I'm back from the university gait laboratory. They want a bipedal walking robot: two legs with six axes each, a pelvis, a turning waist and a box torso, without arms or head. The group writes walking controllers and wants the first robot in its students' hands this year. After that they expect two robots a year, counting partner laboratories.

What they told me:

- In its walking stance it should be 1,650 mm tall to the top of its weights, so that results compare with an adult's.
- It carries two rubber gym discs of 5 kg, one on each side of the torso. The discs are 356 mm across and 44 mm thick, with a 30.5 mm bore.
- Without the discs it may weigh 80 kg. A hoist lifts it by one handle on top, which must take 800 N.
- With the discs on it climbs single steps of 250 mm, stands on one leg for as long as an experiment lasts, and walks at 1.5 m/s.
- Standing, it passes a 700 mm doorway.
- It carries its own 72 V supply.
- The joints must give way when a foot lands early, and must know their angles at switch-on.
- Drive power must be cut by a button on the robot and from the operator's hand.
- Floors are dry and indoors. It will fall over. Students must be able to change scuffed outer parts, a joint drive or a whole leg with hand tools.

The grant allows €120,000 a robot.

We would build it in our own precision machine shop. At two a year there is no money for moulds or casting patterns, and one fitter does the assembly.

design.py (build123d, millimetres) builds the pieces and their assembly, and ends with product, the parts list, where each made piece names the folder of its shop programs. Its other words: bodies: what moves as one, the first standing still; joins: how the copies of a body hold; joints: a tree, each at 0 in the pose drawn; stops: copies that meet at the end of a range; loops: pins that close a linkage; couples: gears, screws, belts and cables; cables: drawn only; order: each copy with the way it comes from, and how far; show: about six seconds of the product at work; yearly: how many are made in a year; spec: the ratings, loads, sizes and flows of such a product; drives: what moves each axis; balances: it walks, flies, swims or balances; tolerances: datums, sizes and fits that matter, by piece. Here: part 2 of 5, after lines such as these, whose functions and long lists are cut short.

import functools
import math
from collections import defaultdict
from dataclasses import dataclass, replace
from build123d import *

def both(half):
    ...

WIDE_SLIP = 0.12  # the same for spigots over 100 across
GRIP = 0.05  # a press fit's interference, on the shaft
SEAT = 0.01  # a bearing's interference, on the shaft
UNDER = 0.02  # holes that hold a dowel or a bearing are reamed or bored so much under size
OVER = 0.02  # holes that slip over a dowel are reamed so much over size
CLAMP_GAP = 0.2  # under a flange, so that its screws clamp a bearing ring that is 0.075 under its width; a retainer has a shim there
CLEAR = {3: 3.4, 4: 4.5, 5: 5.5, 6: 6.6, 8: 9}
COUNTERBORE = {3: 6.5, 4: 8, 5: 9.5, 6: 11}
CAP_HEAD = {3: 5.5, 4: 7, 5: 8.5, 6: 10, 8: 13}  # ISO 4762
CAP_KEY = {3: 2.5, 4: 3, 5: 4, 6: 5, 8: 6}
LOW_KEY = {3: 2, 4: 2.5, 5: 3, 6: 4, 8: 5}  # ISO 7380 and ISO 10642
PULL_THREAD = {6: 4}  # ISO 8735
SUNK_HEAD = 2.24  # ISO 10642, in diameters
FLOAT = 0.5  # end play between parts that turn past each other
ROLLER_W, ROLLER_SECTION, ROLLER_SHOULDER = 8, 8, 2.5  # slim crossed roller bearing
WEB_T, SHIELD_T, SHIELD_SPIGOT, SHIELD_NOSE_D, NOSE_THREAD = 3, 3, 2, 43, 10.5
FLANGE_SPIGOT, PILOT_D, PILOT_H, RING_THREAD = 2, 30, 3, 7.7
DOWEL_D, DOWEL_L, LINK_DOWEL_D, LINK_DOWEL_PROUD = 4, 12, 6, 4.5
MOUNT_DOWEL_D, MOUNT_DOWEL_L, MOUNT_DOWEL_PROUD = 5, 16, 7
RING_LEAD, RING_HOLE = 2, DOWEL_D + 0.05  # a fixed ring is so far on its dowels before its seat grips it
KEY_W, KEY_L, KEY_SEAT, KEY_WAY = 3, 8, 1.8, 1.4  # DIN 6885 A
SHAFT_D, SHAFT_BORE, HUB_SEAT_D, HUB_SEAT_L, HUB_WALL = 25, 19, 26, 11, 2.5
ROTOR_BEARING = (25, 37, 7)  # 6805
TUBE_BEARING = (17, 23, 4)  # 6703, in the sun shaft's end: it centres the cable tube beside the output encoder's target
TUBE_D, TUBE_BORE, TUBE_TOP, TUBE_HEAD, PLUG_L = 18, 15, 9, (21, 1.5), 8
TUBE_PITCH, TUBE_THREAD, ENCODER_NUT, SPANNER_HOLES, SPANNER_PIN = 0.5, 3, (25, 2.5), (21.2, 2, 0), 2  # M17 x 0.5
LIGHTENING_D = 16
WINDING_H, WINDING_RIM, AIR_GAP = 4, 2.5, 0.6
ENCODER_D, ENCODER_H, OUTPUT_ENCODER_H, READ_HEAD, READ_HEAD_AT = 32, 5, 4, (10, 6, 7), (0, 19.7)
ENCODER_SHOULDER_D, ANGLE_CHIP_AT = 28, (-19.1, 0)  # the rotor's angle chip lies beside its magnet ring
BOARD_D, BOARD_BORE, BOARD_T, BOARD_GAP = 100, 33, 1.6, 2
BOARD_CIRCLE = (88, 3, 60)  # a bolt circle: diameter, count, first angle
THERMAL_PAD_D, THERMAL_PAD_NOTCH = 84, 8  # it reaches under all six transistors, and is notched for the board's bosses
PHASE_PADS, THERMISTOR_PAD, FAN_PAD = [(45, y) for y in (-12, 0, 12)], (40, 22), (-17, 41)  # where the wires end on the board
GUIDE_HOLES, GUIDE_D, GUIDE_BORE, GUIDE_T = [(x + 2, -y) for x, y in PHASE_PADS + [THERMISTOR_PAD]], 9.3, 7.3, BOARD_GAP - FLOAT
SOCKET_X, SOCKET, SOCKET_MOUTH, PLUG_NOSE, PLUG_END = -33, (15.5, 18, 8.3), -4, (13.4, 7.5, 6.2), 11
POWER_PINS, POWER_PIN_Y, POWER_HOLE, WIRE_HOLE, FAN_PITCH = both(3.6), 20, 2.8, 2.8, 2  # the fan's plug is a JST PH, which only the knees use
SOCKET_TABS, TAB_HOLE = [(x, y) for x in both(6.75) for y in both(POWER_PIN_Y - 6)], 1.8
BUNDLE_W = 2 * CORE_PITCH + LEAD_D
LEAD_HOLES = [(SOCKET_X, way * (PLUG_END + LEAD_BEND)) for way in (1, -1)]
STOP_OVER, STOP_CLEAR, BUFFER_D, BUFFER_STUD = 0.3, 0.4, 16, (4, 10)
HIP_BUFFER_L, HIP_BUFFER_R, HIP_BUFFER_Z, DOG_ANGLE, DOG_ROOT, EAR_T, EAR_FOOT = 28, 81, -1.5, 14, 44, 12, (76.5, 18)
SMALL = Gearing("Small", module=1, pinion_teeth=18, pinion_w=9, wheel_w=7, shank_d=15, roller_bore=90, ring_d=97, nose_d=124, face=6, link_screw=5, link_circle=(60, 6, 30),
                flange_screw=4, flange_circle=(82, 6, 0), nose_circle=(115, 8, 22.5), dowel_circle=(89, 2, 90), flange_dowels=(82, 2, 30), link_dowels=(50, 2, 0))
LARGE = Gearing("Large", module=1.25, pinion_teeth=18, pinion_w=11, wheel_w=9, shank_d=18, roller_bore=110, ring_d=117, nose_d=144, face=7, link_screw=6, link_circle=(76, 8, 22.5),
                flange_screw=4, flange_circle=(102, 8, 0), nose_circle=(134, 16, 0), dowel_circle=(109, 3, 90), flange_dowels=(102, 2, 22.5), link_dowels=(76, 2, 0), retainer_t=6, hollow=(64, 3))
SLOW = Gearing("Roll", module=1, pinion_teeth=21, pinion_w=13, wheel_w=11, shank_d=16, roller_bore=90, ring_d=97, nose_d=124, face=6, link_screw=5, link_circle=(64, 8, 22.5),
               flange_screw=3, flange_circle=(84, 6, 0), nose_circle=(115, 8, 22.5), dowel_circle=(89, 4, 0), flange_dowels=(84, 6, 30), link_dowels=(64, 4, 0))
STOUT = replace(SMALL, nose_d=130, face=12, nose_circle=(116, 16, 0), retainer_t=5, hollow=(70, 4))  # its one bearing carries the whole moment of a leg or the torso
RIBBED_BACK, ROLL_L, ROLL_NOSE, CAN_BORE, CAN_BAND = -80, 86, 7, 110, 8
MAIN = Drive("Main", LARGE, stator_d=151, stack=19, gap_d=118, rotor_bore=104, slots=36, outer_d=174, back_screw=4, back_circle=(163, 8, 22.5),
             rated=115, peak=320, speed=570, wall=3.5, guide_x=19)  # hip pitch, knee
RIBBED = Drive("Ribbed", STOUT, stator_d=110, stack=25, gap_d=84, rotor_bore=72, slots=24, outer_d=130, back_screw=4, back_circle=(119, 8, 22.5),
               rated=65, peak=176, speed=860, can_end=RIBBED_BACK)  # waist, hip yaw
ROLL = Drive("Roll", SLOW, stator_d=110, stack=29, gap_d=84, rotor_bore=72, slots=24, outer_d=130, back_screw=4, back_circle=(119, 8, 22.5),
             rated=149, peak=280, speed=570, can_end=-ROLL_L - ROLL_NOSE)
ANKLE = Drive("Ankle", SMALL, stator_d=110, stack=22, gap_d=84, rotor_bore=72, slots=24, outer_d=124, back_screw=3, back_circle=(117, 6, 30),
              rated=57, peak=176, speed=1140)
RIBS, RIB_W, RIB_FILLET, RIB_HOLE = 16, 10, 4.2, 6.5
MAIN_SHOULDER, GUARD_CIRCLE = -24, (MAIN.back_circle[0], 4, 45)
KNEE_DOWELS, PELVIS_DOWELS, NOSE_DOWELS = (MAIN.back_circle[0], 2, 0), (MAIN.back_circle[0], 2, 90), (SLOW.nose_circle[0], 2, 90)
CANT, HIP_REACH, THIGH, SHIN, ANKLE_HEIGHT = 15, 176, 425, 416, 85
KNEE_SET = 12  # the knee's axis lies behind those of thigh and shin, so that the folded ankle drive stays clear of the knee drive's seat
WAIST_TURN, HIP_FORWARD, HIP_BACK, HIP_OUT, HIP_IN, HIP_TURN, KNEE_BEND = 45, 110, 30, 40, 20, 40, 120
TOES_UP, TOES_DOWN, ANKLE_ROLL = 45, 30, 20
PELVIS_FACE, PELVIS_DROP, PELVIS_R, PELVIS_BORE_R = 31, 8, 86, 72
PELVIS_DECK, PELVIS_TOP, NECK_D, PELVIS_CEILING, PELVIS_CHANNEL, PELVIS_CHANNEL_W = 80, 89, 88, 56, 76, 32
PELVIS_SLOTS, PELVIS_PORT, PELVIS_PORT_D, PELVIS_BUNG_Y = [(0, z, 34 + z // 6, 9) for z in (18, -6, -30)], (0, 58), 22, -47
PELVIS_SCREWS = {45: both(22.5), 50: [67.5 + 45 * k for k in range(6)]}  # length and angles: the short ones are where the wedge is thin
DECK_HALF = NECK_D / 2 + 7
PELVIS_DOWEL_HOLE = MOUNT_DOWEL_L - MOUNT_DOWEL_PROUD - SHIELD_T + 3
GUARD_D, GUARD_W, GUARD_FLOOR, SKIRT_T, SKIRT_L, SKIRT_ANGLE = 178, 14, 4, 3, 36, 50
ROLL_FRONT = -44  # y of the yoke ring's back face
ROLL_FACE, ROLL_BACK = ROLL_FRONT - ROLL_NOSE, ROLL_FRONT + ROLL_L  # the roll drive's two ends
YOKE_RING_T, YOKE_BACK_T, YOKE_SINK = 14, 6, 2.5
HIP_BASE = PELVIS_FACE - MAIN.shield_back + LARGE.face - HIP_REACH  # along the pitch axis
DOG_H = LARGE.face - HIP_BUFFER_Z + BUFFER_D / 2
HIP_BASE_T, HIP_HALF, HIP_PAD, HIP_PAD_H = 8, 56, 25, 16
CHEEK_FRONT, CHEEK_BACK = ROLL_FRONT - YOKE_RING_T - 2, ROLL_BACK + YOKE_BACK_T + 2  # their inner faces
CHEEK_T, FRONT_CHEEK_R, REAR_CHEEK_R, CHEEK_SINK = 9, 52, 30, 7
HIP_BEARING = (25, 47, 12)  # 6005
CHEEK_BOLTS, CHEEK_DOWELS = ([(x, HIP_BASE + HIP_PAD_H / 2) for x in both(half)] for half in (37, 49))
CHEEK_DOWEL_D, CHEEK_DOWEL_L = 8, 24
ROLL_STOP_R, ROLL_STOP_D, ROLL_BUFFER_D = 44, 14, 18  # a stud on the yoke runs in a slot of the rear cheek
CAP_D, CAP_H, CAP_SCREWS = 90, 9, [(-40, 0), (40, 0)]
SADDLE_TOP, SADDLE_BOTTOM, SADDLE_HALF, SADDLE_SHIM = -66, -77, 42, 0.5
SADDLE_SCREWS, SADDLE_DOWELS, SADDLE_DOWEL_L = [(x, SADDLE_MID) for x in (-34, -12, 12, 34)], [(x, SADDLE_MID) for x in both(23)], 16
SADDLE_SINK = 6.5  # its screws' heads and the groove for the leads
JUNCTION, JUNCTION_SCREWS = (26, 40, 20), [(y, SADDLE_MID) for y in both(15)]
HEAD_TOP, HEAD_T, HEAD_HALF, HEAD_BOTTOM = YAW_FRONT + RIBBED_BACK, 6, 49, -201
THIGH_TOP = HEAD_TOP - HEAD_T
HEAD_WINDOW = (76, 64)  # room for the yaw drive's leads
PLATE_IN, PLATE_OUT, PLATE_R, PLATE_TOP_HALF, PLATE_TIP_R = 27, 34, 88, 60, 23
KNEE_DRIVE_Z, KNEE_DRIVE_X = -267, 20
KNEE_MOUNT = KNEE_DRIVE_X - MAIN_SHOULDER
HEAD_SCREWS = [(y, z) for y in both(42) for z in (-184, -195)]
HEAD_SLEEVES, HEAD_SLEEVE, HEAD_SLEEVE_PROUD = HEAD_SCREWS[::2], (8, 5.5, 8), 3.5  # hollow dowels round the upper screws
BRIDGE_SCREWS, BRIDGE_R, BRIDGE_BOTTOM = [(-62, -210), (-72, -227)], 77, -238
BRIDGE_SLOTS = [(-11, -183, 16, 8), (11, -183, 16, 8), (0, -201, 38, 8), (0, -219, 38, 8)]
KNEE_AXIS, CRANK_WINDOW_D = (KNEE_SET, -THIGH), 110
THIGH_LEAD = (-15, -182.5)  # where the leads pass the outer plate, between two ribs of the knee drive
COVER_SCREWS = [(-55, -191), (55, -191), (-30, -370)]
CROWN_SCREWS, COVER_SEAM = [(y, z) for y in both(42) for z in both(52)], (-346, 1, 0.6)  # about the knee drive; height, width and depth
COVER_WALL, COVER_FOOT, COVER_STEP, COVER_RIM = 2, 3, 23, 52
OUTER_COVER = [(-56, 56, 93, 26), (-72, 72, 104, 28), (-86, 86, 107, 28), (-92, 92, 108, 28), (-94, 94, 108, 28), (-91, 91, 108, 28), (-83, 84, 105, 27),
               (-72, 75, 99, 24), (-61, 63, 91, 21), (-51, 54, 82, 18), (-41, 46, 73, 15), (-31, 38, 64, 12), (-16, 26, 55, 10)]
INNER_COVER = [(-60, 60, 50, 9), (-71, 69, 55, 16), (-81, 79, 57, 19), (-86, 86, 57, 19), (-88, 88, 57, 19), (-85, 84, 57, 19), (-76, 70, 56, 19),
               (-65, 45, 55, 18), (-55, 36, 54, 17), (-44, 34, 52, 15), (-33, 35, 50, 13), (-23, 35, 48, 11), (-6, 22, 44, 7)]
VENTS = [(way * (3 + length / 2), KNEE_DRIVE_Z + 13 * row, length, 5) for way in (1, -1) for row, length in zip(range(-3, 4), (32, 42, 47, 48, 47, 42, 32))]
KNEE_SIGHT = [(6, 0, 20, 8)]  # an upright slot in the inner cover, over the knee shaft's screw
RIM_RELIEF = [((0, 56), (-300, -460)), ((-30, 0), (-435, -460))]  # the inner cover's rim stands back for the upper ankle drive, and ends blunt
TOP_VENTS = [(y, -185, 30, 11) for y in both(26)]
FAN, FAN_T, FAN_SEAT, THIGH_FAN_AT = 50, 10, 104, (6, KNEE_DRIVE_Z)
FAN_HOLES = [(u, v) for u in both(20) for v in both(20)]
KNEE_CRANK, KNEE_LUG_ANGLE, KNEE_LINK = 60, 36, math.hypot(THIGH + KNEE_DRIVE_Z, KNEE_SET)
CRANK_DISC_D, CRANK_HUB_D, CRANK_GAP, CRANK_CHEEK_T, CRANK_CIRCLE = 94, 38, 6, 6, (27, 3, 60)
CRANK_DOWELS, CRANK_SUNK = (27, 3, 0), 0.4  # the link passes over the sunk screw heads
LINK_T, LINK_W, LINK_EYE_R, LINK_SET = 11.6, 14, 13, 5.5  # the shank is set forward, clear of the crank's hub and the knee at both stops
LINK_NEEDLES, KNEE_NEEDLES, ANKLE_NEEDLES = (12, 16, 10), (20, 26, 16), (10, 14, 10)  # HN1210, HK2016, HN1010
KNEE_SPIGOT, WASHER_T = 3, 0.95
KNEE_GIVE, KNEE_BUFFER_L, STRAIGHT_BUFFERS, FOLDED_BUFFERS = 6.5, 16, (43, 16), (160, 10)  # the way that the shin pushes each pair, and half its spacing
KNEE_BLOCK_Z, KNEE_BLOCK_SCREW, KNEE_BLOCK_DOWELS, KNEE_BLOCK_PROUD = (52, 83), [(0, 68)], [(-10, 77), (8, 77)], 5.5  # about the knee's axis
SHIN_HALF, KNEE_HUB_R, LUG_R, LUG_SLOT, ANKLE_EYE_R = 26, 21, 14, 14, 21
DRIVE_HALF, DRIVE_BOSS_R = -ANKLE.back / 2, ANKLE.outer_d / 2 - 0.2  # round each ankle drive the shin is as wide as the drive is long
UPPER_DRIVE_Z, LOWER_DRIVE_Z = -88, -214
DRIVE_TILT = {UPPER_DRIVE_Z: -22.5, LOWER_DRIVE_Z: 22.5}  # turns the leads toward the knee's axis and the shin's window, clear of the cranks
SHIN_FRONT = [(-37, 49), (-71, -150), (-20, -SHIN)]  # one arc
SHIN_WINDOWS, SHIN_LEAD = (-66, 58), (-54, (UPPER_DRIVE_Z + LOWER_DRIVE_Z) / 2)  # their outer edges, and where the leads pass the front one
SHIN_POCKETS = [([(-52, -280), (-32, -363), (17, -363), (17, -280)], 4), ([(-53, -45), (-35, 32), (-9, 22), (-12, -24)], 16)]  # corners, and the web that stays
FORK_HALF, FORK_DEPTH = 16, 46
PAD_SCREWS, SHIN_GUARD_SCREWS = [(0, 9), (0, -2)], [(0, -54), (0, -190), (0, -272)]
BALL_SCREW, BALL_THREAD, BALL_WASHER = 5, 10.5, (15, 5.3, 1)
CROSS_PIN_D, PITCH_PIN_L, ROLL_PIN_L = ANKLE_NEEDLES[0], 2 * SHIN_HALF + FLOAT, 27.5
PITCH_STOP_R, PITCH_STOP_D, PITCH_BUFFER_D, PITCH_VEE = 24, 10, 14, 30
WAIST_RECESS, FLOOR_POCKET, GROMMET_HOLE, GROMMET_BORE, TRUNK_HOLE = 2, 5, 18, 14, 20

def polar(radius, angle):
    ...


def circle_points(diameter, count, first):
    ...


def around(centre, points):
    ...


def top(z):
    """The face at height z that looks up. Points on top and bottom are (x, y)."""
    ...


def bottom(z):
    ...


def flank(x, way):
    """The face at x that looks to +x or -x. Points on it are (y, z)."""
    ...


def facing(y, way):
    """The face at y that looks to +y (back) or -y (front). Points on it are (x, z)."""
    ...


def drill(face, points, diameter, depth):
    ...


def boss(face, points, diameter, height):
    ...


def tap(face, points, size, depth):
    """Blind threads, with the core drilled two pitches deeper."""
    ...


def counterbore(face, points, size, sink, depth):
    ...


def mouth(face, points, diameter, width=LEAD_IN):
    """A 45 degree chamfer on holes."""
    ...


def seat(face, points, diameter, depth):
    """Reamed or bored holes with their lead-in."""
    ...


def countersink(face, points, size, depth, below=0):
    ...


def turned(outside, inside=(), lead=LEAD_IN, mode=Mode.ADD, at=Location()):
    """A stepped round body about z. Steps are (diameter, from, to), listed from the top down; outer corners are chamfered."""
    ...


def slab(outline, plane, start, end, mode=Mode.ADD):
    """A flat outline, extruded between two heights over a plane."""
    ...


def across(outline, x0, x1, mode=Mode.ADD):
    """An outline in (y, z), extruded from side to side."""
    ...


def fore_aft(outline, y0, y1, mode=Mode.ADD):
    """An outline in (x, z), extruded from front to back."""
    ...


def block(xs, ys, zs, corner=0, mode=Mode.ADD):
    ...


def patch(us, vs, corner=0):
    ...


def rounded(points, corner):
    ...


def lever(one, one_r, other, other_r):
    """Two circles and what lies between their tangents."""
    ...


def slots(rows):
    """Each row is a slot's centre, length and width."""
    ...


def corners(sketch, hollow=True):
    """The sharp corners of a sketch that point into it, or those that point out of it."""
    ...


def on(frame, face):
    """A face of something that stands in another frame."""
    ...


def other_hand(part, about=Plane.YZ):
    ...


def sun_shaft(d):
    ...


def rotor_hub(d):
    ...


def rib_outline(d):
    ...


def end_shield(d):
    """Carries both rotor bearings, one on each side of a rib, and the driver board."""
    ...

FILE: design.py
def cable_tube(d):
    """Shuts the gears off from the bore, and brings the output's angle back to the board. It is pressed into the flange up to its head.
    One journal carries the bearing and the target; with the nut off, flange and tube draw out at the front and the rotor at the back."""
    neck, free, shoulder = TUBE_TOP - TUBE_HEAD[1], d.gear.carrier_front, d.shaft_end + TUBE_BEARING[2]
    with BuildPart() as tube:
        turned([(TUBE_HEAD[0], TUBE_TOP, neck), (TUBE_D + GRIP, neck, free), (TUBE_D - 0.2, free, shoulder), (TUBE_BEARING[0] - SEAT, shoulder, d.tube_end)],
               [(TUBE_BORE, TUBE_TOP, d.tube_end)], lead=0.3)
    return tube.part


def make_encoder_nut():
    diameter, height = ENCODER_NUT
    with BuildPart() as nut:
        turned([(diameter, height, 0)], lead=0.2)
        drill(top(height), [(0, 0)], TUBE_BEARING[0], height)  # M17 x 0.5
        drill(top(height), circle_points(*SPANNER_HOLES), SPANNER_PIN, height)  # for a pin spanner
    return nut.part


def make_main_sun_shaft():
    return sun_shaft(MAIN)


def make_ribbed_sun_shaft():
    return sun_shaft(RIBBED)


def make_roll_sun_shaft():
    return sun_shaft(ROLL)


def make_ankle_sun_shaft():
    return sun_shaft(ANKLE)


def make_main_rotor_hub():
    return rotor_hub(MAIN)


def make_ribbed_rotor_hub():
    return rotor_hub(RIBBED)


def make_roll_rotor_hub():
    return rotor_hub(ROLL)


def make_ankle_rotor_hub():
    return rotor_hub(ANKLE)


def make_main_end_shield():
    return end_shield(MAIN)


def make_ribbed_end_shield():
    return end_shield(RIBBED)


def make_roll_end_shield():
    return end_shield(ROLL)


def make_ankle_end_shield():
    return end_shield(ANKLE)


def make_main_cable_tube():
    return cable_tube(MAIN)


def make_ribbed_cable_tube():
    return cable_tube(RIBBED)


def make_roll_cable_tube():
    return cable_tube(ROLL)


def make_ankle_cable_tube():
    return cable_tube(ANKLE)


def housing_bore(d):
    """From the front: output bearing, room for the output ring, fixed ring, web, room for the windings, stator."""
    g, ring = d.gear, d.gear.planet_step - FLOAT - RING_LEAD
    return [(g.roller_od, 0, -ROLLER_W), (g.retainer_bore, -ROLLER_W, ring), (g.ring_d, ring, g.web_front), (g.web_bore, g.web_front, g.web_back),
            (d.stator_d - 4, g.web_back, d.stack_front), (d.stator_d, d.stack_front, d.back)]


def housing_holes(g, lightening, at=Location()):
    """lightening: the angles from each of the retainer's screws at which a hole only saves weight."""
    diameter, count, first = g.nose_circle
    for angle in lightening:
        drill(on(at, top(0)), circle_points(diameter, count, first + angle), 5.5, 21)
    tap(on(at, top(0)), circle_points(*g.nose_circle), 4, NOSE_THREAD)
    diameter, count, first = g.dowel_circle
    drill(on(at, top(g.web_front)), circle_points(diameter, count, first), DOWEL_D - UNDER, WEB_T)
    drill(on(at, top(g.web_front)), circle_points(diameter, count, first + 180 / count), 4.5, WEB_T)  # for pushing the fixed ring out


def hollow_ribs(d):
    """Every other rib takes no screw at the back, and is drilled up to the nose's threads."""
    drill(bottom(d.back), circle_points(*d.back_circle[:2], 0), RIB_HOLE, -d.back - NOSE_THREAD - 5.5)


def make_ribbed_housing():
    d = RIBBED
    with BuildPart() as housing:
        turned([(d.outer_d, 0, d.back)], housing_bore(d))
        slab(rib_outline(d), Plane.XY, d.back, 0, Mode.INTERSECT)
        housing_holes(d.gear, ())
        tap(bottom(d.back), circle_points(*d.back_circle), d.back_screw, 12.5)
        hollow_ribs(d)
    return housing.part


def make_roll_housing():
    d, shoulder = ROLL, -ROLL_NOSE - CLAMP_GAP
    with BuildPart() as housing:
        turned([(d.gear.nose_d - WIDE_SLIP, 0, shoulder), (d.outer_d, shoulder, d.back)], housing_bore(d))
        slab(rib_outline(d), Plane.XY, d.back, 0, Mode.INTERSECT)
        housing_holes(d.gear, ())
        seat(top(0), circle_points(*NOSE_DOWELS), MOUNT_DOWEL_D - UNDER, MOUNT_DOWEL_L - MOUNT_DOWEL_PROUD + 1.5)
        tap(bottom(d.back), circle_points(*d.back_circle), d.back_screw, 15.5)
        hollow_ribs(d)
    return housing.part


def make_main_housing():
    d = MAIN
    with BuildPart() as housing:
        turned([(d.gear.nose_d - WIDE_SLIP, 0, MAIN_SHOULDER), (d.outer_d, MAIN_SHOULDER, d.back)], housing_bore(d))
        slab(rib_outline(d), Plane.XY, d.back, 0, Mode.INTERSECT)
        housing_holes(d.gear, (7.5, 15))
        drill(top(MAIN_SHOULDER), circle_points(*d.back_circle), CLEAR[d.back_screw], MAIN_SHOULDER - d.back)
        tap(top(MAIN_SHOULDER), circle_points(*GUARD_CIRCLE), 3, 7)
        for face, dowels in ((top(MAIN_SHOULDER), KNEE_DOWELS), (bottom(d.back), PELVIS_DOWELS)):
            seat(face, circle_points(*dowels), MOUNT_DOWEL_D + OVER, MOUNT_DOWEL_PROUD + 1.5)
    return housing.part


def make_lead_guide():
    """Lines the motor leads' holes in the end shield."""
    with BuildSketch() as outline:
        for one, other in zip(GUIDE_HOLES, GUIDE_HOLES[1:]):
            add(lever(one, GUIDE_D / 2 - 0.5, other, GUIDE_D / 2 - 0.5))
    with BuildPart() as guide:
        slab(outline.sketch, Plane.XY, -GUIDE_T, 0)
        boss(top(-GUIDE_T), GUIDE_HOLES, GUIDE_D, GUIDE_T + SHIELD_T)
        drill(top(SHIELD_T), GUIDE_HOLES, GUIDE_BORE, GUIDE_T + SHIELD_T)
    return guide.part


def make_driver_board():
    with BuildPart() as board:
        boss(top(0), [(0, 0)], BOARD_D, BOARD_T)
        drill(top(BOARD_T), [(0, 0)], BOARD_BORE, BOARD_T)
        drill(top(BOARD_T), circle_points(*BOARD_CIRCLE), 3.2, BOARD_T)
        drill(top(BOARD_T), PHASE_PADS, WIRE_HOLE, BOARD_T)
        drill(top(BOARD_T), [(SOCKET_X + x, y) for x in POWER_PINS for y in both(POWER_PIN_Y)], POWER_HOLE, BOARD_T)
        drill(top(BOARD_T), around((SOCKET_X, 0), SOCKET_TABS), TAB_HOLE, BOARD_T)
    return board.part


# ================================================================ bought parts of the drives
def sleeve(outer, bore, length, lead=0.2):
    with BuildPart() as part:
        turned([(outer, length, 0)], [(bore, length, 0)] if bore else (), lead)
    return part.part


def pull_dowel(diameter, length):
    with BuildPart() as pin:
        turned([(diameter + SEAT, length, 0)], lead=0.2)
        drill(top(length), [(0, 0)], PULL_THREAD[diameter], diameter)
    return pin.part


def raceway_pin(length, ends):
    """Tapped M5 at one end or both."""
    with BuildPart() as pin:
        turned([(CROSS_PIN_D, length, 0)], lead=0.3)
        for face in (top(length), bottom(0))[:ends]:
            drill(face, [(0, 0)], BALL_SCREW, BALL_THREAD)
    return pin.part


def encoder_magnet():
    """Its hub's shoulder bears on the rotor bearing's inner ring, and keeps the magnet off the bearing's steel."""
    with BuildPart() as ring:
        turned([(ENCODER_SHOULDER_D, ENCODER_H, ENCODER_H - FLOAT), (ENCODER_D, ENCODER_H - FLOAT, -FLOAT)], [(SHAFT_D - SEAT, ENCODER_H, -FLOAT)], lead=0.2)
    return ring.part


def encoder_target():
    """Its hub bears on the tube bearing's inner ring; the nut lies in its recess."""
    with BuildPart() as target:
        turned([(TUBE_BEARING[0] + 1.8, OUTPUT_ENCODER_H + 1, OUTPUT_ENCODER_H), (ENCODER_D, OUTPUT_ENCODER_H, 0)],
               [(TUBE_BEARING[0], OUTPUT_ENCODER_H + 1, ENCODER_NUT[1]), (ENCODER_NUT[0] + 0.6, ENCODER_NUT[1], 0)], lead=0)
    return target.part


def plug_nose(play=0, mode=Mode.ADD):
    width, length, height = PLUG_NOSE
    block(both(width / 2 + play), (SOCKET_MOUTH - length - play, SOCKET_MOUTH), [SOCKET[2] / 2 + z for z in both(height / 2 + play)], mode=mode)


def power_socket():
    """XT60, lying on the board at z = 0 with its mouth toward +y."""
    with BuildPart() as socket:
        fore_aft(patch(both(SOCKET[0] / 2), (0, SOCKET[2]), 1), SOCKET_MOUTH - SOCKET[1], SOCKET_MOUTH)
        plug_nose(0.05, Mode.SUBTRACT)
    return socket.part


def power_plug():
    """With the cap over its solder cups."""
    with BuildPart() as plug:
        fore_aft(patch(both(SOCKET[0] / 2), (0.1, SOCKET[2] - 0.1), 1), SOCKET_MOUTH, PLUG_END)
        plug_nose()
    return plug.part


def stud_buffer(length):
    with BuildPart() as buffer:
        turned([(BUFFER_D, length, 0), (BUFFER_STUD[0], 0, -BUFFER_STUD[1])])
    return buffer.part


def parallel_key():
    with BuildPart() as key:
        slab(slots([(0, 0, KEY_L, KEY_W)]), Plane.XY, 0, KEY_W)
        chamfer(key.edges().group_by(Axis.Z)[0] + key.edges().group_by(Axis.Z)[-1], 0.2)
    return key.part


def drawn_cup(bore, outer, width, needle):
    wall = (outer - bore) / 2 - needle
    with BuildPart() as cup:
        Cylinder(outer / 2, width)
        fillet(cup.edges().filter_by(GeomType.CIRCLE), 0.8 * wall)
        Cylinder(outer / 2 - wall, width - 2 * wall, mode=Mode.SUBTRACT)
        Cylinder(bore / 2 + 0.2 * needle, width, mode=Mode.SUBTRACT)  # the lips keep the cage in
    return Pos(0, 0, width / 2) * cup.part


def caged_needles(bore, outer, width, needle, count):
    middle, room = (bore + needle) / 2, width - (outer - bore - 2 * needle)
    with BuildPart() as cage:
        Cylinder(middle + 0.25 * needle, room - 0.2)
        Cylinder(middle - 0.2 * needle, room, mode=Mode.SUBTRACT)
        with PolarLocations(middle, count):
            Cylinder(needle / 2 - 0.01, room - 0.4 * needle - 0.6)
    return Pos(0, 0, width / 2) * cage.part


def stator(d):
    with BuildPart() as part:
        coil_od, coil_bore = d.stator_d - 2 * WINDING_RIM, d.gap_d + 3
        front, back = d.stack_front + WINDING_H, d.stack_back - WINDING_H
        turned([(coil_od, front, d.stack_front), (d.stator_d - WIDE_SLIP, d.stack_front, d.stack_back), (coil_od, d.stack_back, back)],
               [(coil_bore, front, d.stack_front), (d.gap_d, d.stack_front, d.stack_back), (coil_bore, d.stack_back, back)], lead=0)
        with Locations((0, 0, front), (0, 0, back)), PolarLocations((coil_od + coil_bore) / 4, d.slots, 180 / d.slots):
            Box(20, 1.2, 1.5 * WINDING_H, mode=Mode.SUBTRACT)  # between the coils
    return part.part


def magnet_rotor(d):
    with BuildPart() as part:
        turned([(d.gap_d - 2 * AIR_GAP, d.stack_front + 1, d.stack_back - 1)], [(d.rotor_bore, d.stack_front + 1, d.stack_back - 1)], lead=0)
    return part.part


def thermal_pad():
    with BuildPart() as pad:
        turned([(THERMAL_PAD_D, BOARD_GAP, 0)], [(ROTOR_BEARING[1] + 5, BOARD_GAP, 0)], lead=0)
        drill(top(BOARD_GAP), circle_points(*BOARD_CIRCLE), THERMAL_PAD_NOTCH, BOARD_GAP)
        split(bisect_by=Plane.YZ)
    return pad.part


def case(size, corner=0, holes=(), thread=3):
    """A boxed unit that stands on z = 0, with tapped holes in its base."""
    with BuildPart() as box:
        block(both(size[0] / 2), both(size[1] / 2), (0, size[2]), corner)
        if holes:
            drill(bottom(0), holes, thread, 2.5 * thread)
    return box.part


def inner_ring(bore, outer, width):
    return sleeve(bore + 0.32 * (outer - bore), bore, width, lead=0)


def outer_ring(bore, outer, width):
    """With its rolling elements and its two seals, which lie below the faces."""
    lip, rim = bore + 0.32 * (outer - bore) + 0.1, outer - 0.32 * (outer - bore)
    with BuildPart() as part:
        turned([(outer, width, 0)], [(rim, width, width - 0.4), (lip, width - 0.4, 0.4), (rim, 0.4, 0)], lead=0)
    return part.part


def screw(standard, size, length):
    """The face that bears on the work lies at z = 0; a countersunk head lies flush with it."""
    r, tip = size / 2, 0.12 * size
    height = {"ISO4762": size, "ISO7380": 0.55 * size, "ISO10642": 0}[standard]
    with BuildPart() as part:
        with BuildSketch(Plane.XZ):
            with BuildLine():
                shank = [(0, height), (0, -length), (r - tip, -length), (r, tip - length)]
                if standard == "ISO4762":
                    Polyline(*shank, (r, 0), (CAP_HEAD[size] / 2, 0), (CAP_HEAD[size] / 2, height), close=True)
                elif standard == "ISO10642":
                    Polyline(*shank, (r, r - SUNK_HEAD * r), (SUNK_HEAD * r, 0), close=True)
                else:
                    Polyline(*shank, (r, 0), (1.9 * r, 0), (1.73 * r, 0.4 * height), (0.85 * r, height), close=True)
            make_face()
        revolve(axis=Axis.Z)
        with BuildSketch(Plane.XY.offset(height)):
            RegularPolygon((CAP_KEY if standard == "ISO4762" else LOW_KEY)[size] / 2, 6, major_radius=False)
        extrude(amount=-(0.55 if standard == "ISO4762" else 0.35) * size, mode=Mode.SUBTRACT)
    return part.part


# ================================================================ pelvis and hips
def pitch_axis(side):
    """z runs down and out along a hip's pitch axis; x points down."""
    cos, sin = polar(1, CANT)
    return Plane((0, 0, 0), (-side * sin, 0, -cos), (side * cos, 0, -sin)).location


WAIST_DRIVE = Plane((0, 0, PELVIS_TOP + STOUT.face), (0, -1, 0), (0, 0, -1)).location
WAIST_SCREWS = circle_points(*SMALL.link_circle[:2], 0)
ROLL_DRIVE = Plane((0, ROLL_FACE, 0), (0, 0, 1), (0, -1, 0)).location
ROLL_STOPS = {side: polar(ROLL_STOP_R, side * (90 - CANT - (HIP_OUT - HIP_IN) / 2)) for side in (1, -1)}  # in the roll drive's frame
YOKE_SCREWS, YOKE_DOWELS = [(z, x) for x, z in SADDLE_SCREWS], [(z, x) for x, z in SADDLE_DOWELS]


def make_pelvis():
    centre = (0, -PELVIS_DROP)
    with BuildSketch() as room:
        with Locations(centre):
            Circle(PELVIS_BORE_R)
        add(patch(both(PELVIS_R), (PELVIS_CEILING, PELVIS_TOP)), mode=Mode.SUBTRACT)
        add(patch(both(PELVIS_CHANNEL_W / 2), (0, PELVIS_CHANNEL)))
        fillet(corners(room, hollow=False), 6.5)
    with BuildSketch() as outline:
        for y in both(DECK_HALF):
            add(lever(centre, PELVIS_R, (y, PELVIS_DECK - 4), 4))
        add(patch(both(DECK_HALF), (0, PELVIS_DECK)))
        add(room.sketch, mode=Mode.SUBTRACT)
    with BuildPart() as pelvis:
        across(outline.sketch, *both(PELVIS_R))
        boss(top(PELVIS_DECK), [(0, 0)], NECK_D, PELVIS_TOP - PELVIS_DECK)
        for side in (1, -1):
            split(bisect_by=Plane(pitch_axis(side)).offset(PELVIS_FACE), keep=Keep.BOTTOM)
            face = on(pitch_axis(side), top(PELVIS_FACE))
            for length, angles in PELVIS_SCREWS.items():
                tap(face, [polar(MAIN.back_circle[0] / 2, angle) for angle in angles], MAIN.back_screw, length + MAIN.shield_back - MAIN_SHOULDER + 1.2)
            seat(face, circle_points(*PELVIS_DOWELS), MOUNT_DOWEL_D - UNDER, PELVIS_DOWEL_HOLE)
        seat(top(PELVIS_TOP), [(0, 0)], PILOT_D, PILOT_H + 1)
        drill(top(PELVIS_TOP), [(0, 0)], TUBE_D, PELVIS_TOP)
        drill(top(PELVIS_TOP), WAIST_SCREWS, CLEAR[5], PELVIS_TOP)
        seat(top(PELVIS_TOP), circle_points(*SMALL.link_dowels[:2], 90), LINK_DOWEL_D + OVER, LINK_DOWEL_PROUD + 2)
        fore_aft(slots(PELVIS_SLOTS), *both(PELVIS_R + 1), Mode.SUBTRACT)
        drill(facing(-PELVIS_R, -1), [PELVIS_PORT], PELVIS_PORT_D, PELVIS_R - 33)
    return pelvis.part


def make_pitch_guard():
    """Covers the pitch drive's screws, and reaches under the pelvis as a skid."""
    front, skirt_d = MAIN_SHOULDER + GUARD_W, MAIN.outer_d + 1
    with BuildPart() as guard:
        turned([(skirt_d + 2 * SKIRT_T, MAIN_SHOULDER + 5, MAIN_SHOULDER - SKIRT_L)], [(skirt_d, MAIN_SHOULDER + 5, MAIN_SHOULDER - SKIRT_L)], lead=0.8)
        with BuildSketch():
            Polygon((0, 0), polar(GUARD_D, -SKIRT_ANGLE), polar(GUARD_D, SKIRT_ANGLE), align=None)
        extrude(amount=-GUARD_D, mode=Mode.INTERSECT)
        turned([(GUARD_D, front, MAIN_SHOULDER)], [(LARGE.nose_d + 0.8, front, MAIN_SHOULDER)], lead=1.2)
        drill(top(front), circle_points(*MAIN.back_circle), COUNTERBORE[4], GUARD_W)  # a leg comes off whole, with its pitch drive
        counterbore(top(front), circle_points(*GUARD_CIRCLE), 3, GUARD_W - GUARD_FLOOR, GUARD_W)
    return guard.part

def make_hip_base():
    """On the pitch drive's flange; z is the pitch axis, y the roll axis. A tongue at the back carries the dog of the pitch stops."""
    near, far = (Vector(-HIP_BUFFER_L / 2, HIP_BUFFER_R + r).rotate(Axis.Z, -DOG_ANGLE) for r in both(BUFFER_D / 2))
    with BuildSketch() as outline:
        add(patch(both(HIP_HALF), (CHEEK_FRONT, CHEEK_BACK)))
        Polygon((-DOG_ROOT / 2, CHEEK_BACK), (DOG_ROOT / 2, CHEEK_BACK), (far.X + 2, far.Y), (-far.X - 2, far.Y), align=None)
        fillet(corners(outline), 8.5)
    with BuildPart() as base:
        slab(outline.sketch, Plane.XY, HIP_BASE, HIP_BASE + HIP_BASE_T)
        slab(rounded([(-near.X, near.Y), (near.X, near.Y), (far.X, far.Y), (-far.X, far.Y)], 1), Plane.XY, HIP_BASE - DOG_H, HIP_BASE)
        for y, way in ((CHEEK_FRONT, -1), (CHEEK_BACK, 1)):
            for side in (1, -1):
                block((side * (HIP_HALF - HIP_PAD), side * HIP_HALF), (y, y - way * 20), (HIP_BASE, HIP_BASE + HIP_PAD_H))
            tap(facing(y, way), CHEEK_BOLTS, 6, 13)
            seat(facing(y, way), CHEEK_DOWELS, CHEEK_DOWEL_D - UNDER, CHEEK_DOWEL_L - CHEEK_T + 1.5)
        seat(bottom(HIP_BASE), [(0, 0)], PILOT_D, HIP_BASE_T)
        countersink(top(HIP_BASE + HIP_BASE_T), circle_points(*LARGE.link_circle), LARGE.link_screw, HIP_BASE_T)
        seat(bottom(HIP_BASE), circle_points(*LARGE.link_dowels), LINK_DOWEL_D + OVER, HIP_BASE_T)
    return base.part


def cheek_plate(radius, inner, way):
    with BuildSketch() as outline:
        for x in both(CHEEK_DOWELS[1][0]):
            add(lever((0, 0), radius, (x, HIP_BASE + HIP_PAD_H / 2), HIP_PAD_H / 2))
        Polygon((0, 0), *[(x, HIP_BASE) for x in both(CHEEK_DOWELS[1][0])], align=None)
    fore_aft(outline.sketch, *sorted((inner, inner + way * CHEEK_T)))
    countersink(facing(inner + way * CHEEK_T, way), CHEEK_BOLTS, 6, CHEEK_T)
    seat(facing(inner + way * CHEEK_T, way), CHEEK_DOWELS, CHEEK_DOWEL_D + OVER, CHEEK_T)


def make_hip_front_cheek():
    flange, outer = ROLL_FACE - SLOW.face, CHEEK_FRONT - CHEEK_T
    with BuildPart() as cheek:
        cheek_plate(FRONT_CHEEK_R, CHEEK_FRONT, -1)
        boss(facing(CHEEK_FRONT, 1), [(0, 0)], SLOW.link_circle[0] + 11, flange - CHEEK_FRONT)
        seat(facing(flange, 1), [(0, 0)], PILOT_D, flange - outer)
        seat(facing(flange, 1), circle_points(*SLOW.link_dowels), LINK_DOWEL_D + OVER, flange - outer)
        counterbore(facing(outer, -1), circle_points(*SLOW.link_circle), SLOW.link_screw, CHEEK_SINK, flange - outer)
        drill(facing(outer, -1), CAP_SCREWS, 3, CHEEK_T)  # M3
    return cheek.part


def make_hip_rear_cheek():
    """The bearing's outer ring slides in its bore, so that only the crossed rollers locate the yoke along the axis."""
    with BuildSketch() as slot:
        SlotArc(Edge.make_three_point_arc(*[polar(ROLL_STOP_R, k * (HIP_OUT + HIP_IN) / 2 - 90) for k in (-1, 0, 1)]), ROLL_BUFFER_D + 0.5)
    with BuildPart() as cheek:
        cheek_plate(REAR_CHEEK_R, CHEEK_BACK, 1)
        boss(facing(CHEEK_BACK, 1), [(0, 0)], 2 * REAR_CHEEK_R, HIP_BEARING[2] + 2)
        seat(facing(CHEEK_BACK, -1), [(0, 0)], HIP_BEARING[1] + SEAT, HIP_BEARING[2] + FLOAT)
        drill(facing(CHEEK_BACK, -1), [(0, 0)], HIP_BEARING[1] - 4, HIP_BEARING[2] + 2)
        for opening in (slot.sketch, patch(both(DOG_ROOT / 2 + 9), (2 * HIP_BASE, HIP_BASE + HIP_BASE_T + FLOAT), 4.2)):  # the second clears the base's tongue
            fore_aft(opening, CHEEK_BACK, CHEEK_BACK + CHEEK_T, Mode.SUBTRACT)
    return cheek.part


def make_hip_cap():
    with BuildPart() as cap:
        boss(top(0), [(0, 0)], CAP_D, CAP_H)
        fillet(cap.edges().sort_by(Axis.Z)[-1], 4)
        drill(bottom(0), [(0, 0)], CAP_D - 22, CAP_H - 2.5)
        counterbore(top(CAP_H), CAP_SCREWS, 3, CAP_H - COVER_FOOT, CAP_H)
    return cap.part


def yoke_outline():
    """In the roll drive's frame, whose x points up."""
    with BuildSketch() as outline:
        Circle(ROLL.outer_d / 2)
        add(patch((SADDLE_BOTTOM, 0), both(SADDLE_HALF), 3))
        fillet(corners(outline), 8.5)
    return outline.sketch


def make_yoke_ring():
    """Sits on the roll drive's nose, clamps its output bearing, and carries the saddle."""
    g, face = SLOW, top(YOKE_RING_T - ROLL_NOSE)
    with BuildPart() as ring:
        slab(yoke_outline(), Plane.XY, -ROLL_NOSE, YOKE_RING_T - ROLL_NOSE)
        seat(bottom(-ROLL_NOSE), [(0, 0)], g.nose_d, ROLL_NOSE + CLAMP_GAP)
        boss(top(0), [(0, 0)], g.roller_od - 0.4, CLAMP_GAP)
        drill(face, [(0, 0)], g.retainer_bore, YOKE_RING_T)
        counterbore(face, circle_points(*g.nose_circle), 4, YOKE_SINK, YOKE_RING_T)
        seat(face, circle_points(*NOSE_DOWELS), MOUNT_DOWEL_D + OVER, YOKE_RING_T)
        drill(face, YOKE_SCREWS, CLEAR[5], YOKE_RING_T)
        seat(face, YOKE_DOWELS, LINK_DOWEL_D + OVER, YOKE_RING_T)
    return ring.part


def make_yoke_back():
    front, stub = ROLL.can_end, ROLL_FACE - CHEEK_BACK
    back = front - YOKE_BACK_T
    with BuildPart() as plate:
        slab(yoke_outline(), Plane.XY, back, front)
        turned([(CAN_BORE - WIDE_SLIP, front + 2, back + 1)])
        boss(bottom(back), [(0, 0)], HIP_BEARING[0] + 5, back - stub)
        turned([(HIP_BEARING[0] + SEAT, back, stub - HIP_BEARING[2])])
        boss(bottom(back), ROLL_STOPS.values(), ROLL_STOP_D, back - stub + CHEEK_T)  # one for each leg, like the lead's holes
        drill(top(front + 2), [(0, 0)], CAN_BORE - 5, 4)
        drill(bottom(stub - HIP_BEARING[2]), [(0, 0)], LIGHTENING_D, HIP_BEARING[2])
        drill(top(front), LEAD_HOLES, GROMMET_HOLE, YOKE_BACK_T)
        for face, depth in ((top(front + 2), 4), (bottom(back), 1)):  # seats the grommets
            drill(face, LEAD_HOLES, GROMMET_HOLE + 4, depth)
        countersink(bottom(back), circle_points(*ROLL.back_circle), 4, YOKE_BACK_T)
        drill(bottom(back), YOKE_SCREWS, CLEAR[5], YOKE_BACK_T)
        seat(bottom(back), YOKE_DOWELS, LINK_DOWEL_D + OVER, YOKE_BACK_T)
    return plate.part


def make_saddle():
    height, back = SADDLE_TOP - SADDLE_BOTTOM, ROLL_BACK - SADDLE_SHIM
    with BuildPart() as saddle:
        block(both(SADDLE_HALF), (ROLL_FRONT, back), (SADDLE_BOTTOM, SADDLE_TOP))
        seat(bottom(SADDLE_BOTTOM), [(0, 0)], PILOT_D, height)
        block(both(SADDLE_HALF), both(BUNDLE_W / 2 + 1.5), (SADDLE_TOP - SADDLE_SINK, SADDLE_TOP), mode=Mode.SUBTRACT)  # the leads' way to the yaw drive's bore
        counterbore(top(SADDLE_TOP), circle_points(*SMALL.link_circle), 5, SADDLE_SINK, height)
        seat(bottom(SADDLE_BOTTOM), circle_points(*SMALL.link_dowels), LINK_DOWEL_D + OVER, height)
        for y, way in ((ROLL_FRONT, -1), (back, 1)):
            tap(facing(y, way), SADDLE_SCREWS, 5, 12.5)
            seat(facing(y, way), SADDLE_DOWELS, LINK_DOWEL_D - UNDER, SADDLE_DOWEL_L - YOKE_BACK_T + 1.5)
            tap(flank(way * SADDLE_HALF, way), JUNCTION_SCREWS, 3, 7)
    return saddle.part


def make_saddle_shim():
    """Cut from the shim stock that fills the measured gap between the saddle and the yoke back."""
    with BuildPart() as shim:
        block(both(SADDLE_HALF), (ROLL_BACK - SADDLE_SHIM, ROLL_BACK), (SADDLE_BOTTOM, SADDLE_TOP))
        drill(facing(ROLL_BACK, 1), SADDLE_SCREWS + SADDLE_DOWELS, CLEAR[6], SADDLE_SHIM)
    return shim.part


# ================================================================ thigh and knee
KNEE_MOUNT_SCREWS = around((0, KNEE_DRIVE_Z), circle_points(*MAIN.back_circle))
KNEE_PIN = around((KNEE_SET, 0), [polar(KNEE_CRANK, 90 + KNEE_LUG_ANGLE)])[0]  # in the shin
CROWN_SEAT = KNEE_DRIVE_X - MAIN.board  # the bosses on the knee drive's end shield


def knee_drive(side):
    return Plane((side * KNEE_DRIVE_X, 0, KNEE_DRIVE_Z), (0, 1, 0), (-side, 0, 0)).location


def make_thigh_head():
    with BuildPart() as head:
        block(both(PLATE_IN), both(HEAD_HALF), (HEAD_BOTTOM, THIGH_TOP))
        block(both(PLATE_IN), both(34), (HEAD_BOTTOM, THIGH_TOP - 3), mode=Mode.SUBTRACT)  # clears the knee drive and the lead
        boss(top(THIGH_TOP), [(0, 0)], RIBBED.outer_d, HEAD_T)
        turned([(CAN_BORE - WIDE_SLIP, HEAD_TOP + 2, HEAD_TOP - 1)])
        drill(top(HEAD_TOP + 2), [(0, 0)], CAN_BORE - 5, 2)
        block(both(HEAD_WINDOW[0] / 2), both(HEAD_WINDOW[1] / 2), (HEAD_BOTTOM, HEAD_TOP), 8.5, Mode.SUBTRACT)
        countersink(bottom(THIGH_TOP), circle_points(*RIBBED.back_circle), 4, HEAD_T)
        for way in (1, -1):
            tap(flank(way * PLATE_IN, way), HEAD_SCREWS, 5, 14.5)
            seat(flank(way * PLATE_IN, way), HEAD_SLEEVES, HEAD_SLEEVE[0] - UNDER, HEAD_SLEEVE[2] - HEAD_SLEEVE_PROUD + 1)
    return head.part


def thigh_outline():
    with BuildSketch() as outline:
        add(lever((0, KNEE_DRIVE_Z), PLATE_R, KNEE_AXIS, PLATE_TIP_R))
        for y in both(PLATE_TOP_HALF - 4):
            add(lever((0, KNEE_DRIVE_Z), PLATE_R, (y, THIGH_TOP - 6), 6))
        add(patch(both(PLATE_TOP_HALF - 4), (KNEE_DRIVE_Z, THIGH_TOP)))
    return outline.sketch


def folded_drive(bend):
    """Where the upper ankle drive's axis lies, seen from the knee's."""
    place = Vector(-KNEE_SET, UPPER_DRIVE_Z).rotate(Axis.Z, bend)
    return place.X, place.Y


def drive_swing():
    """What the upper ankle drive sweeps, from one squeezed buffer to the other."""
    with BuildSketch() as swing:
        SlotArc(Edge.make_three_point_arc(*around(KNEE_AXIS, [folded_drive(bend) for bend in (-KNEE_GIVE, KNEE_BEND / 2, KNEE_BEND + KNEE_GIVE)])), ANKLE.outer_d + 2)
    return swing.sketch


def thigh_plate_features(way):
    """What both plates have: the knee shaft's seat, the screws, and room for the upper ankle drive when the knee is folded."""
    inner, outer = flank(way * PLATE_IN, -way), flank(way * PLATE_OUT, way)
    across(drive_swing(), *both(KNEE_MOUNT), Mode.SUBTRACT)
    seat(inner, [KNEE_AXIS], KNEE_NEEDLES[0], KNEE_SPIGOT)
    seat(inner, HEAD_SLEEVES, HEAD_SLEEVE[0] + OVER, HEAD_SLEEVE_PROUD + 0.7)
    seat(inner, around(KNEE_AXIS, KNEE_BLOCK_DOWELS), MOUNT_DOWEL_D + OVER, KNEE_MOUNT)
    countersink(outer, [KNEE_AXIS], 5, PLATE_OUT - PLATE_IN)
    for points, size in ((HEAD_SCREWS, 5), (BRIDGE_SCREWS + around(KNEE_AXIS, KNEE_BLOCK_SCREW), 4)):
        drill(outer, points, CLEAR[size], PLATE_OUT - PLATE_IN)
    drill(outer, COVER_SCREWS, 3, PLATE_OUT - PLATE_IN)  # M3


@functools.cache
def make_left_outer_plate():
    with BuildPart() as plate:
        across(thigh_outline(), PLATE_IN, PLATE_OUT)
        boss(flank(PLATE_OUT, 1), [(0, KNEE_DRIVE_Z)], MAIN.outer_d - 1, KNEE_MOUNT - PLATE_OUT)
        seat(flank(KNEE_MOUNT, 1), [(0, KNEE_DRIVE_Z)], LARGE.nose_d, KNEE_MOUNT)
        drill(flank(KNEE_MOUNT, 1), KNEE_MOUNT_SCREWS, MAIN.back_screw, KNEE_MOUNT)  # M4
        seat(flank(KNEE_MOUNT, 1), around((0, KNEE_DRIVE_Z), circle_points(*KNEE_DOWELS)), MOUNT_DOWEL_D - UNDER, KNEE_MOUNT)
        across(patch([THIGH_LEAD[0] + y for y in both(BUNDLE_W / 2 + 4.5)], (THIGH_LEAD[1] - 6, 0), 4.2), PLATE_IN, KNEE_MOUNT, Mode.SUBTRACT)
        for y, z in [p for p in HEAD_SCREWS + BRIDGE_SCREWS if math.dist(p, (0, KNEE_DRIVE_Z)) < PLATE_R]:  # notches in the boss for screw heads
            across(lever((y, z), 5, (1.2 * y, z + 0.2 * (z - KNEE_DRIVE_Z)), 5), PLATE_OUT, KNEE_MOUNT, Mode.SUBTRACT)
        thigh_plate_features(1)
    return plate.part


def make_right_outer_plate():
    return other_hand(make_left_outer_plate())


@functools.cache
def make_left_inner_plate():
    with BuildPart() as plate:
        across(thigh_outline(), -PLATE_OUT, -PLATE_IN)
        drill(flank(-PLATE_OUT, -1), [(0, KNEE_DRIVE_Z)], CRANK_WINDOW_D, PLATE_OUT)  # reaches the crank's screws
        thigh_plate_features(-1)
    return plate.part


def make_right_inner_plate():
    return other_hand(make_left_inner_plate())


def make_thigh_bridge():
    with BuildSketch() as outline:
        add(thigh_outline())
        add(patch((-2 * PLATE_R, -HEAD_HALF - 1), (BRIDGE_BOTTOM, 0)), mode=Mode.INTERSECT)
        with Locations((0, KNEE_DRIVE_Z)):
            Circle(BRIDGE_R, mode=Mode.SUBTRACT)
    with BuildPart() as bridge:
        across(outline.sketch, *both(PLATE_IN))
        fore_aft(slots(BRIDGE_SLOTS), -PLATE_R, 0, Mode.SUBTRACT)
        for way in (1, -1):
            tap(flank(way * PLATE_IN, way), BRIDGE_SCREWS, 4, 10.5)
    return bridge.part


def knee_buffer_seats():
    """For the straight and the folded knee: the middle of the block's face about the knee's axis, the way that the shin pushes, and the buffers' x."""
    met = (polar(KNEE_CRANK, 90 + KNEE_LUG_ANGLE - STOP_OVER), LUG_R), (folded_drive(KNEE_BEND + STOP_OVER), ANKLE.outer_d / 2)
    return [(Vector(centre) + Vector(polar(radius + KNEE_BUFFER_L, angle)), angle, both(half)) for (centre, radius), (angle, half) in zip(met, (STRAIGHT_BUFFERS, FOLDED_BUFFERS))]


def knee_buffers():
    return [[Plane((x, middle.X, middle.Y), (1, 0, 0), (0, *polar(-1, angle))).location for x in xs] for middle, angle, xs in knee_buffer_seats()]


def make_knee_stop_block():
    """About the knee's axis. It also ties the two plates together at their neck."""
    with BuildPart() as bar:
        block(both(PLATE_IN), (-20, 13), KNEE_BLOCK_Z)
        for pair in knee_buffers():
            split(bisect_by=Plane(pair[0]), keep=Keep.BOTTOM)
            for place in pair:
                tap(on(place, top(0)), [(0, 0)], BUFFER_STUD[0], BUFFER_STUD[1] + 1.2)
        for way in (1, -1):
            tap(flank(way * PLATE_IN, way), KNEE_BLOCK_SCREW, 4, 10.5)
            seat(flank(way * PLATE_IN, way), KNEE_BLOCK_DOWELS, MOUNT_DOWEL_D - UNDER, DOWEL_L - KNEE_BLOCK_PROUD + 1)
    return bar.part


def cover_body(rows, wall=0):
    """A thigh cover's skin on the +x side; with a wall, the room under it."""
    with BuildPart() as body:
        for k, (front, back, crown, corner) in enumerate(rows):
            with BuildSketch(Plane.XY.offset(THIGH_TOP - 1 - k * COVER_STEP)):
                add(patch((-30, crown - wall), (front + wall, back - wall), corner - wall))
        loft()
        if wall:
            block(both(200), both(200), (THIGH_TOP - 1 - wall, THIGH_TOP - 1 - (len(rows) - 1) * COVER_STEP + wall), mode=Mode.INTERSECT)
    return body.part


def cover_shell(rows, crown_screws=()):
    with BuildPart() as room:
        add(cover_body(rows, COVER_WALL))
        drill(flank(0, -1), COVER_SCREWS, 10, 120)  # screw wells
        if crown_screws:
            drill(flank(CROWN_SEAT, -1), crown_screws, 10, 120)
    with BuildPart() as shell:
        add(cover_body(rows))
        add(room.part, mode=Mode.SUBTRACT)
        split(bisect_by=Plane.YZ.offset(PLATE_OUT))
        counterbore(flank(120, 1), COVER_SCREWS, 3, 120 - PLATE_OUT - COVER_FOOT, 120)
        if crown_screws:
            counterbore(flank(120, 1), crown_screws, 3, 120 - CROWN_SEAT - COVER_FOOT, 120 - CROWN_SEAT)
    return shell.part


@functools.cache
def make_left_outer_cover():
    fan_screws, (seam_z, seam_w, seam_depth) = around(THIGH_FAN_AT, FAN_HOLES), COVER_SEAM
    with BuildPart() as seam:
        block((0, 120), both(120), (seam_z, seam_z - seam_w))
        add(cover_body(OUTER_COVER, seam_depth), mode=Mode.SUBTRACT)
    with BuildPart() as cover:
        add(cover_shell(OUTER_COVER, around((0, KNEE_DRIVE_Z), CROWN_SCREWS)))
        add(seam.part, mode=Mode.SUBTRACT)
        boss(flank(FAN_SEAT, 1), fan_screws, 6.8, 3)
        counterbore(flank(FAN_SEAT + 6, 1), fan_screws, 3, 3, 6)
        across(slots(VENTS), FAN_SEAT - 10, FAN_SEAT + 10, Mode.SUBTRACT)
        across(slots(TOP_VENTS), CROWN_SEAT - 5, FAN_SEAT + 10, Mode.SUBTRACT)
        with BuildSketch(Plane.YZ):  # the upper ankle drive and its lead swing under the rim
            Polygon((-60, -THIGH + 4), (-60, -THIGH - 40), (120, -THIGH - 40), (120, -312), (40, -312), (10, -THIGH + 4), align=None)
        extrude(amount=COVER_RIM, mode=Mode.SUBTRACT)
    return cover.part


def make_right_outer_cover():
    return other_hand(make_left_outer_cover())


@functools.cache
def make_right_inner_cover():
    with BuildPart() as cover:
        add(cover_shell(INNER_COVER))
        for ys, zs in RIM_RELIEF:
            across(patch(ys, zs), 0, DRIVE_HALF + SMALL.face + 1, Mode.SUBTRACT)
        across(Pos(*KNEE_AXIS) * Rot(0, 0, 90) * slots(KNEE_SIGHT), PLATE_OUT, FAN_SEAT, Mode.SUBTRACT)
    return cover.part


def make_left_inner_cover():
    return other_hand(make_right_inner_cover())


def make_knee_crank():
    """Its pin lies on +x, the link's middle at z = 0 and the drive's flange below."""
    flange = LARGE.face - KNEE_DRIVE_X
    with BuildPart() as crank:
        slab(lever((0, 0), CRANK_DISC_D / 2, (KNEE_CRANK, 0), LINK_EYE_R), Plane.XY, flange, -CRANK_GAP)
        boss(top(-CRANK_GAP), [(0, 0)], CRANK_HUB_D, 2 * CRANK_GAP)
        seat(bottom(flange), [(0, 0)], PILOT_D, PILOT_H + 0.5)
        drill(top(CRANK_GAP), [(0, 0)], LIGHTENING_D, CRANK_GAP - flange)
        seat(top(-CRANK_GAP), [(KNEE_CRANK, 0)], LINK_NEEDLES[0] - UNDER, -flange)
        countersink(top(-CRANK_GAP), circle_points(*LARGE.link_circle), LARGE.link_screw, -flange, CRANK_SUNK)
        seat(bottom(flange), circle_points(*LARGE.link_dowels), LINK_DOWEL_D + OVER, -flange)
        seat(top(CRANK_GAP), circle_points(*CRANK_DOWELS), LINK_DOWEL_D - UNDER, DOWEL_L - CRANK_CHEEK_T + 1.5)
        tap(top(CRANK_GAP), circle_points(*CRANK_CIRCLE), 5, 11.3)
    return crank.part


def make_knee_crank_cheek():
    face = top(CRANK_GAP + CRANK_CHEEK_T)
    with BuildPart() as cheek:  # puts the pin in double shear
        slab(lever((0, 0), CRANK_HUB_D / 2 + 1, (KNEE_CRANK, 0), LINK_EYE_R), Plane.XY, CRANK_GAP, CRANK_GAP + CRANK_CHEEK_T)
        drill(face, [(0, 0), (KNEE_CRANK * 0.6, 0)], LIGHTENING_D, CRANK_CHEEK_T)
        seat(face, [(KNEE_CRANK, 0)], LINK_NEEDLES[0], CRANK_CHEEK_T)
        drill(face, circle_points(*CRANK_CIRCLE), CLEAR[5], CRANK_CHEEK_T)
        seat(bottom(CRANK_GAP), circle_points(*CRANK_DOWELS), LINK_DOWEL_D + OVER, CRANK_CHEEK_T)
    return cheek.part


def make_knee_link():
    eyes = [(0, 0), (KNEE_LINK, 0)]
    with BuildSketch() as outline:
        add(patch((0, KNEE_LINK), [y - LINK_SET for y in both(LINK_W / 2)]))
        with Locations(*eyes):
            Circle(LINK_EYE_R)
        fillet(corners(outline), 12)
    with BuildPart() as link:
        slab(outline.sketch, Plane.XY, *both(LINK_T / 2))
        seat(top(LINK_T / 2), eyes, LINK_NEEDLES[1] - UNDER, LINK_T)
    return link.part


def make_knee_shaft():
    end = PLATE_IN + KNEE_SPIGOT
    with BuildPart() as shaft:
        turned([(KNEE_NEEDLES[0] - SEAT, end, -end)])
        for face in (top(end), bottom(-end)):
            tap(face, [(0, 0)], 5, 10)
    return shaft.part


# ================================================================ shin
PITCH_STOP = around((0, -SHIN), [polar(PITCH_STOP_R, 90 + (TOES_DOWN - TOES_UP) / 2)])


def ankle_drive(way, z):
    """A drive in the shin whose output looks to +x or -x."""
    return flank(way * DRIVE_HALF, way)(0, z) * Rot(0, 0, way * DRIVE_TILT[z])


def guard_seat(z):
    """y of the spot face for a guard's screw, just under the shin's front."""
    crossing = Edge.make_three_point_arc(*SHIN_FRONT).find_intersection_points(Axis((0, z, 0), (1, 0, 0)))
    return math.ceil(crossing[0].X + 1)


def shin_front():
    with BuildSketch() as outline:
        with BuildLine():
            ThreePointArc(*SHIN_FRONT)
            Polyline(SHIN_FRONT[2], (ANKLE_EYE_R, -SHIN), (ANKLE_EYE_R, 0), (KNEE_SET, 0), KNEE_PIN, SHIN_FRONT[0])
        make_face()
    return outline.sketch


def shin_outline():
    radius = ANKLE.outer_d / 2
    with BuildSketch() as outline:
        add(shin_front())
        add(lever((KNEE_SET, 0), KNEE_HUB_R, KNEE_PIN, LUG_R))
        add(patch((0, KNEE_SET + KNEE_HUB_R), (UPPER_DRIVE_Z, 0)))
        add(lever((0, UPPER_DRIVE_Z), radius, (0, LOWER_DRIVE_Z), radius))
        with Locations((0, -SHIN)):
            Circle(ANKLE_EYE_R)
        fillet(corners(outline), 16)
    return outline.sketch


def shin_window(edge):
    """The three-cornered room between the two drives, out to y = edge."""
    with BuildSketch() as window:
        add(patch((edge / 8, edge), (LOWER_DRIVE_Z + 22, UPPER_DRIVE_Z - 22)))
        with Locations((0, UPPER_DRIVE_Z), (0, LOWER_DRIVE_Z)):
            Circle(DRIVE_BOSS_R - 0.3, mode=Mode.SUBTRACT)
        offset(amount=-8.5)
        offset(amount=8.5)
    return window.sketch


@functools.cache
def make_left_shin():
    with BuildSketch() as beside_drives:
        add(patch(both(100), (-SHIN - 40, 100)))
        add(patch(both(30), (LOWER_DRIVE_Z, UPPER_DRIVE_Z)), mode=Mode.SUBTRACT)
        with Locations((0, UPPER_DRIVE_Z), (0, LOWER_DRIVE_Z)):
            Circle(DRIVE_BOSS_R, mode=Mode.SUBTRACT)
    with BuildPart() as shin:
        across(shin_outline(), *both(DRIVE_HALF))
        for way in (1, -1):
            across(beside_drives.sketch, *sorted((way * SHIN_HALF, way * DRIVE_HALF)), Mode.SUBTRACT)
        for at in (ankle_drive(-1, UPPER_DRIVE_Z), ankle_drive(1, LOWER_DRIVE_Z)):  # the shin is the housing of both ankle drives
            turned(housing_bore(ANKLE), lead=0, mode=Mode.SUBTRACT, at=at)
            mouth(on(at, top(0)), [(0, 0)], SMALL.roller_od)
            mouth(on(at, bottom(ANKLE.back)), [(0, 0)], ANKLE.stator_d)
            housing_holes(SMALL, (15, 30), at)
            tap(on(at, bottom(ANKLE.back)), circle_points(*ANKLE.back_circle), ANKLE.back_screw, 10)
        for way in (1, -1):
            side = flank(way * SHIN_HALF, way)
            for pocket, web in SHIN_POCKETS:
                across(rounded(pocket, 8.5), *sorted((way * web / 2, way * SHIN_HALF)), Mode.SUBTRACT)
            seat(side, [(KNEE_SET, 0)], KNEE_NEEDLES[1] - UNDER, SHIN_HALF)
            seat(side, [KNEE_PIN], LINK_NEEDLES[0] - UNDER, SHIN_HALF)
            seat(side, [(0, -SHIN)], ANKLE_NEEDLES[1] - UNDER, SHIN_HALF)
            seat(side, PITCH_STOP, PITCH_STOP_D - UNDER, SHIN_HALF)
        for edge in SHIN_WINDOWS:
            across(shin_window(edge), *both(DRIVE_HALF), Mode.SUBTRACT)
        fore_aft(patch(both(CRANK_GAP), (LUG_SLOT, 100), 4.2), -80, 80, Mode.SUBTRACT)  # for the knee link
        fore_aft(patch(both(FORK_HALF), (-SHIN - 40, FORK_DEPTH - SHIN), 6.5), -80, 80, Mode.SUBTRACT)  # for the ankle cross
        for x, z in PAD_SCREWS + SHIN_GUARD_SCREWS:
            drill(facing(guard_seat(z) - 5, -1), [(x, z)], 7, 5)
            tap(facing(guard_seat(z), -1), [(x, z)], 3, 6)
    return shin.part


def make_right_shin():
    return other_hand(make_left_shin())


def guard_body(rows, wall=0):
    with BuildPart() as body:
        for z, front, half in rows:
            with BuildSketch(Plane.XY.offset(z)):
                add(patch(both(half - wall), (front + wall, -4), half / 2 - wall))
        loft()
        if wall:
            block(both(200), both(200), (rows[0][0] - wall, rows[-1][0] + wall), mode=Mode.INTERSECT)
    return body.part


def guard(rows, screws):
    """A hollow pad that lies on the shin's curved front."""
    arc = Edge.make_three_point_arc(*SHIN_FRONT)
    with BuildPart() as room:
        add(guard_body(rows, 2.5))
        drill(facing(-120, -1), screws, 10, 120)  # screw wells
    with BuildPart() as pad:
        add(guard_body(rows))
        add(room.part, mode=Mode.SUBTRACT)
        drill(flank(50, 1), [(arc.arc_center.X, arc.arc_center.Y)], 2 * arc.radius + 0.4, 100)
        drill(flank(50, 1), [KNEE_PIN], 2 * LUG_R + 6, 100)
        for x, z in screws:
            boss(facing(guard_seat(z), -1), [(x, z)], 6.2, 5)
            counterbore(facing(-120, -1), [(x, z)], 3, 115 + guard_seat(z), 120)
    return pad.part
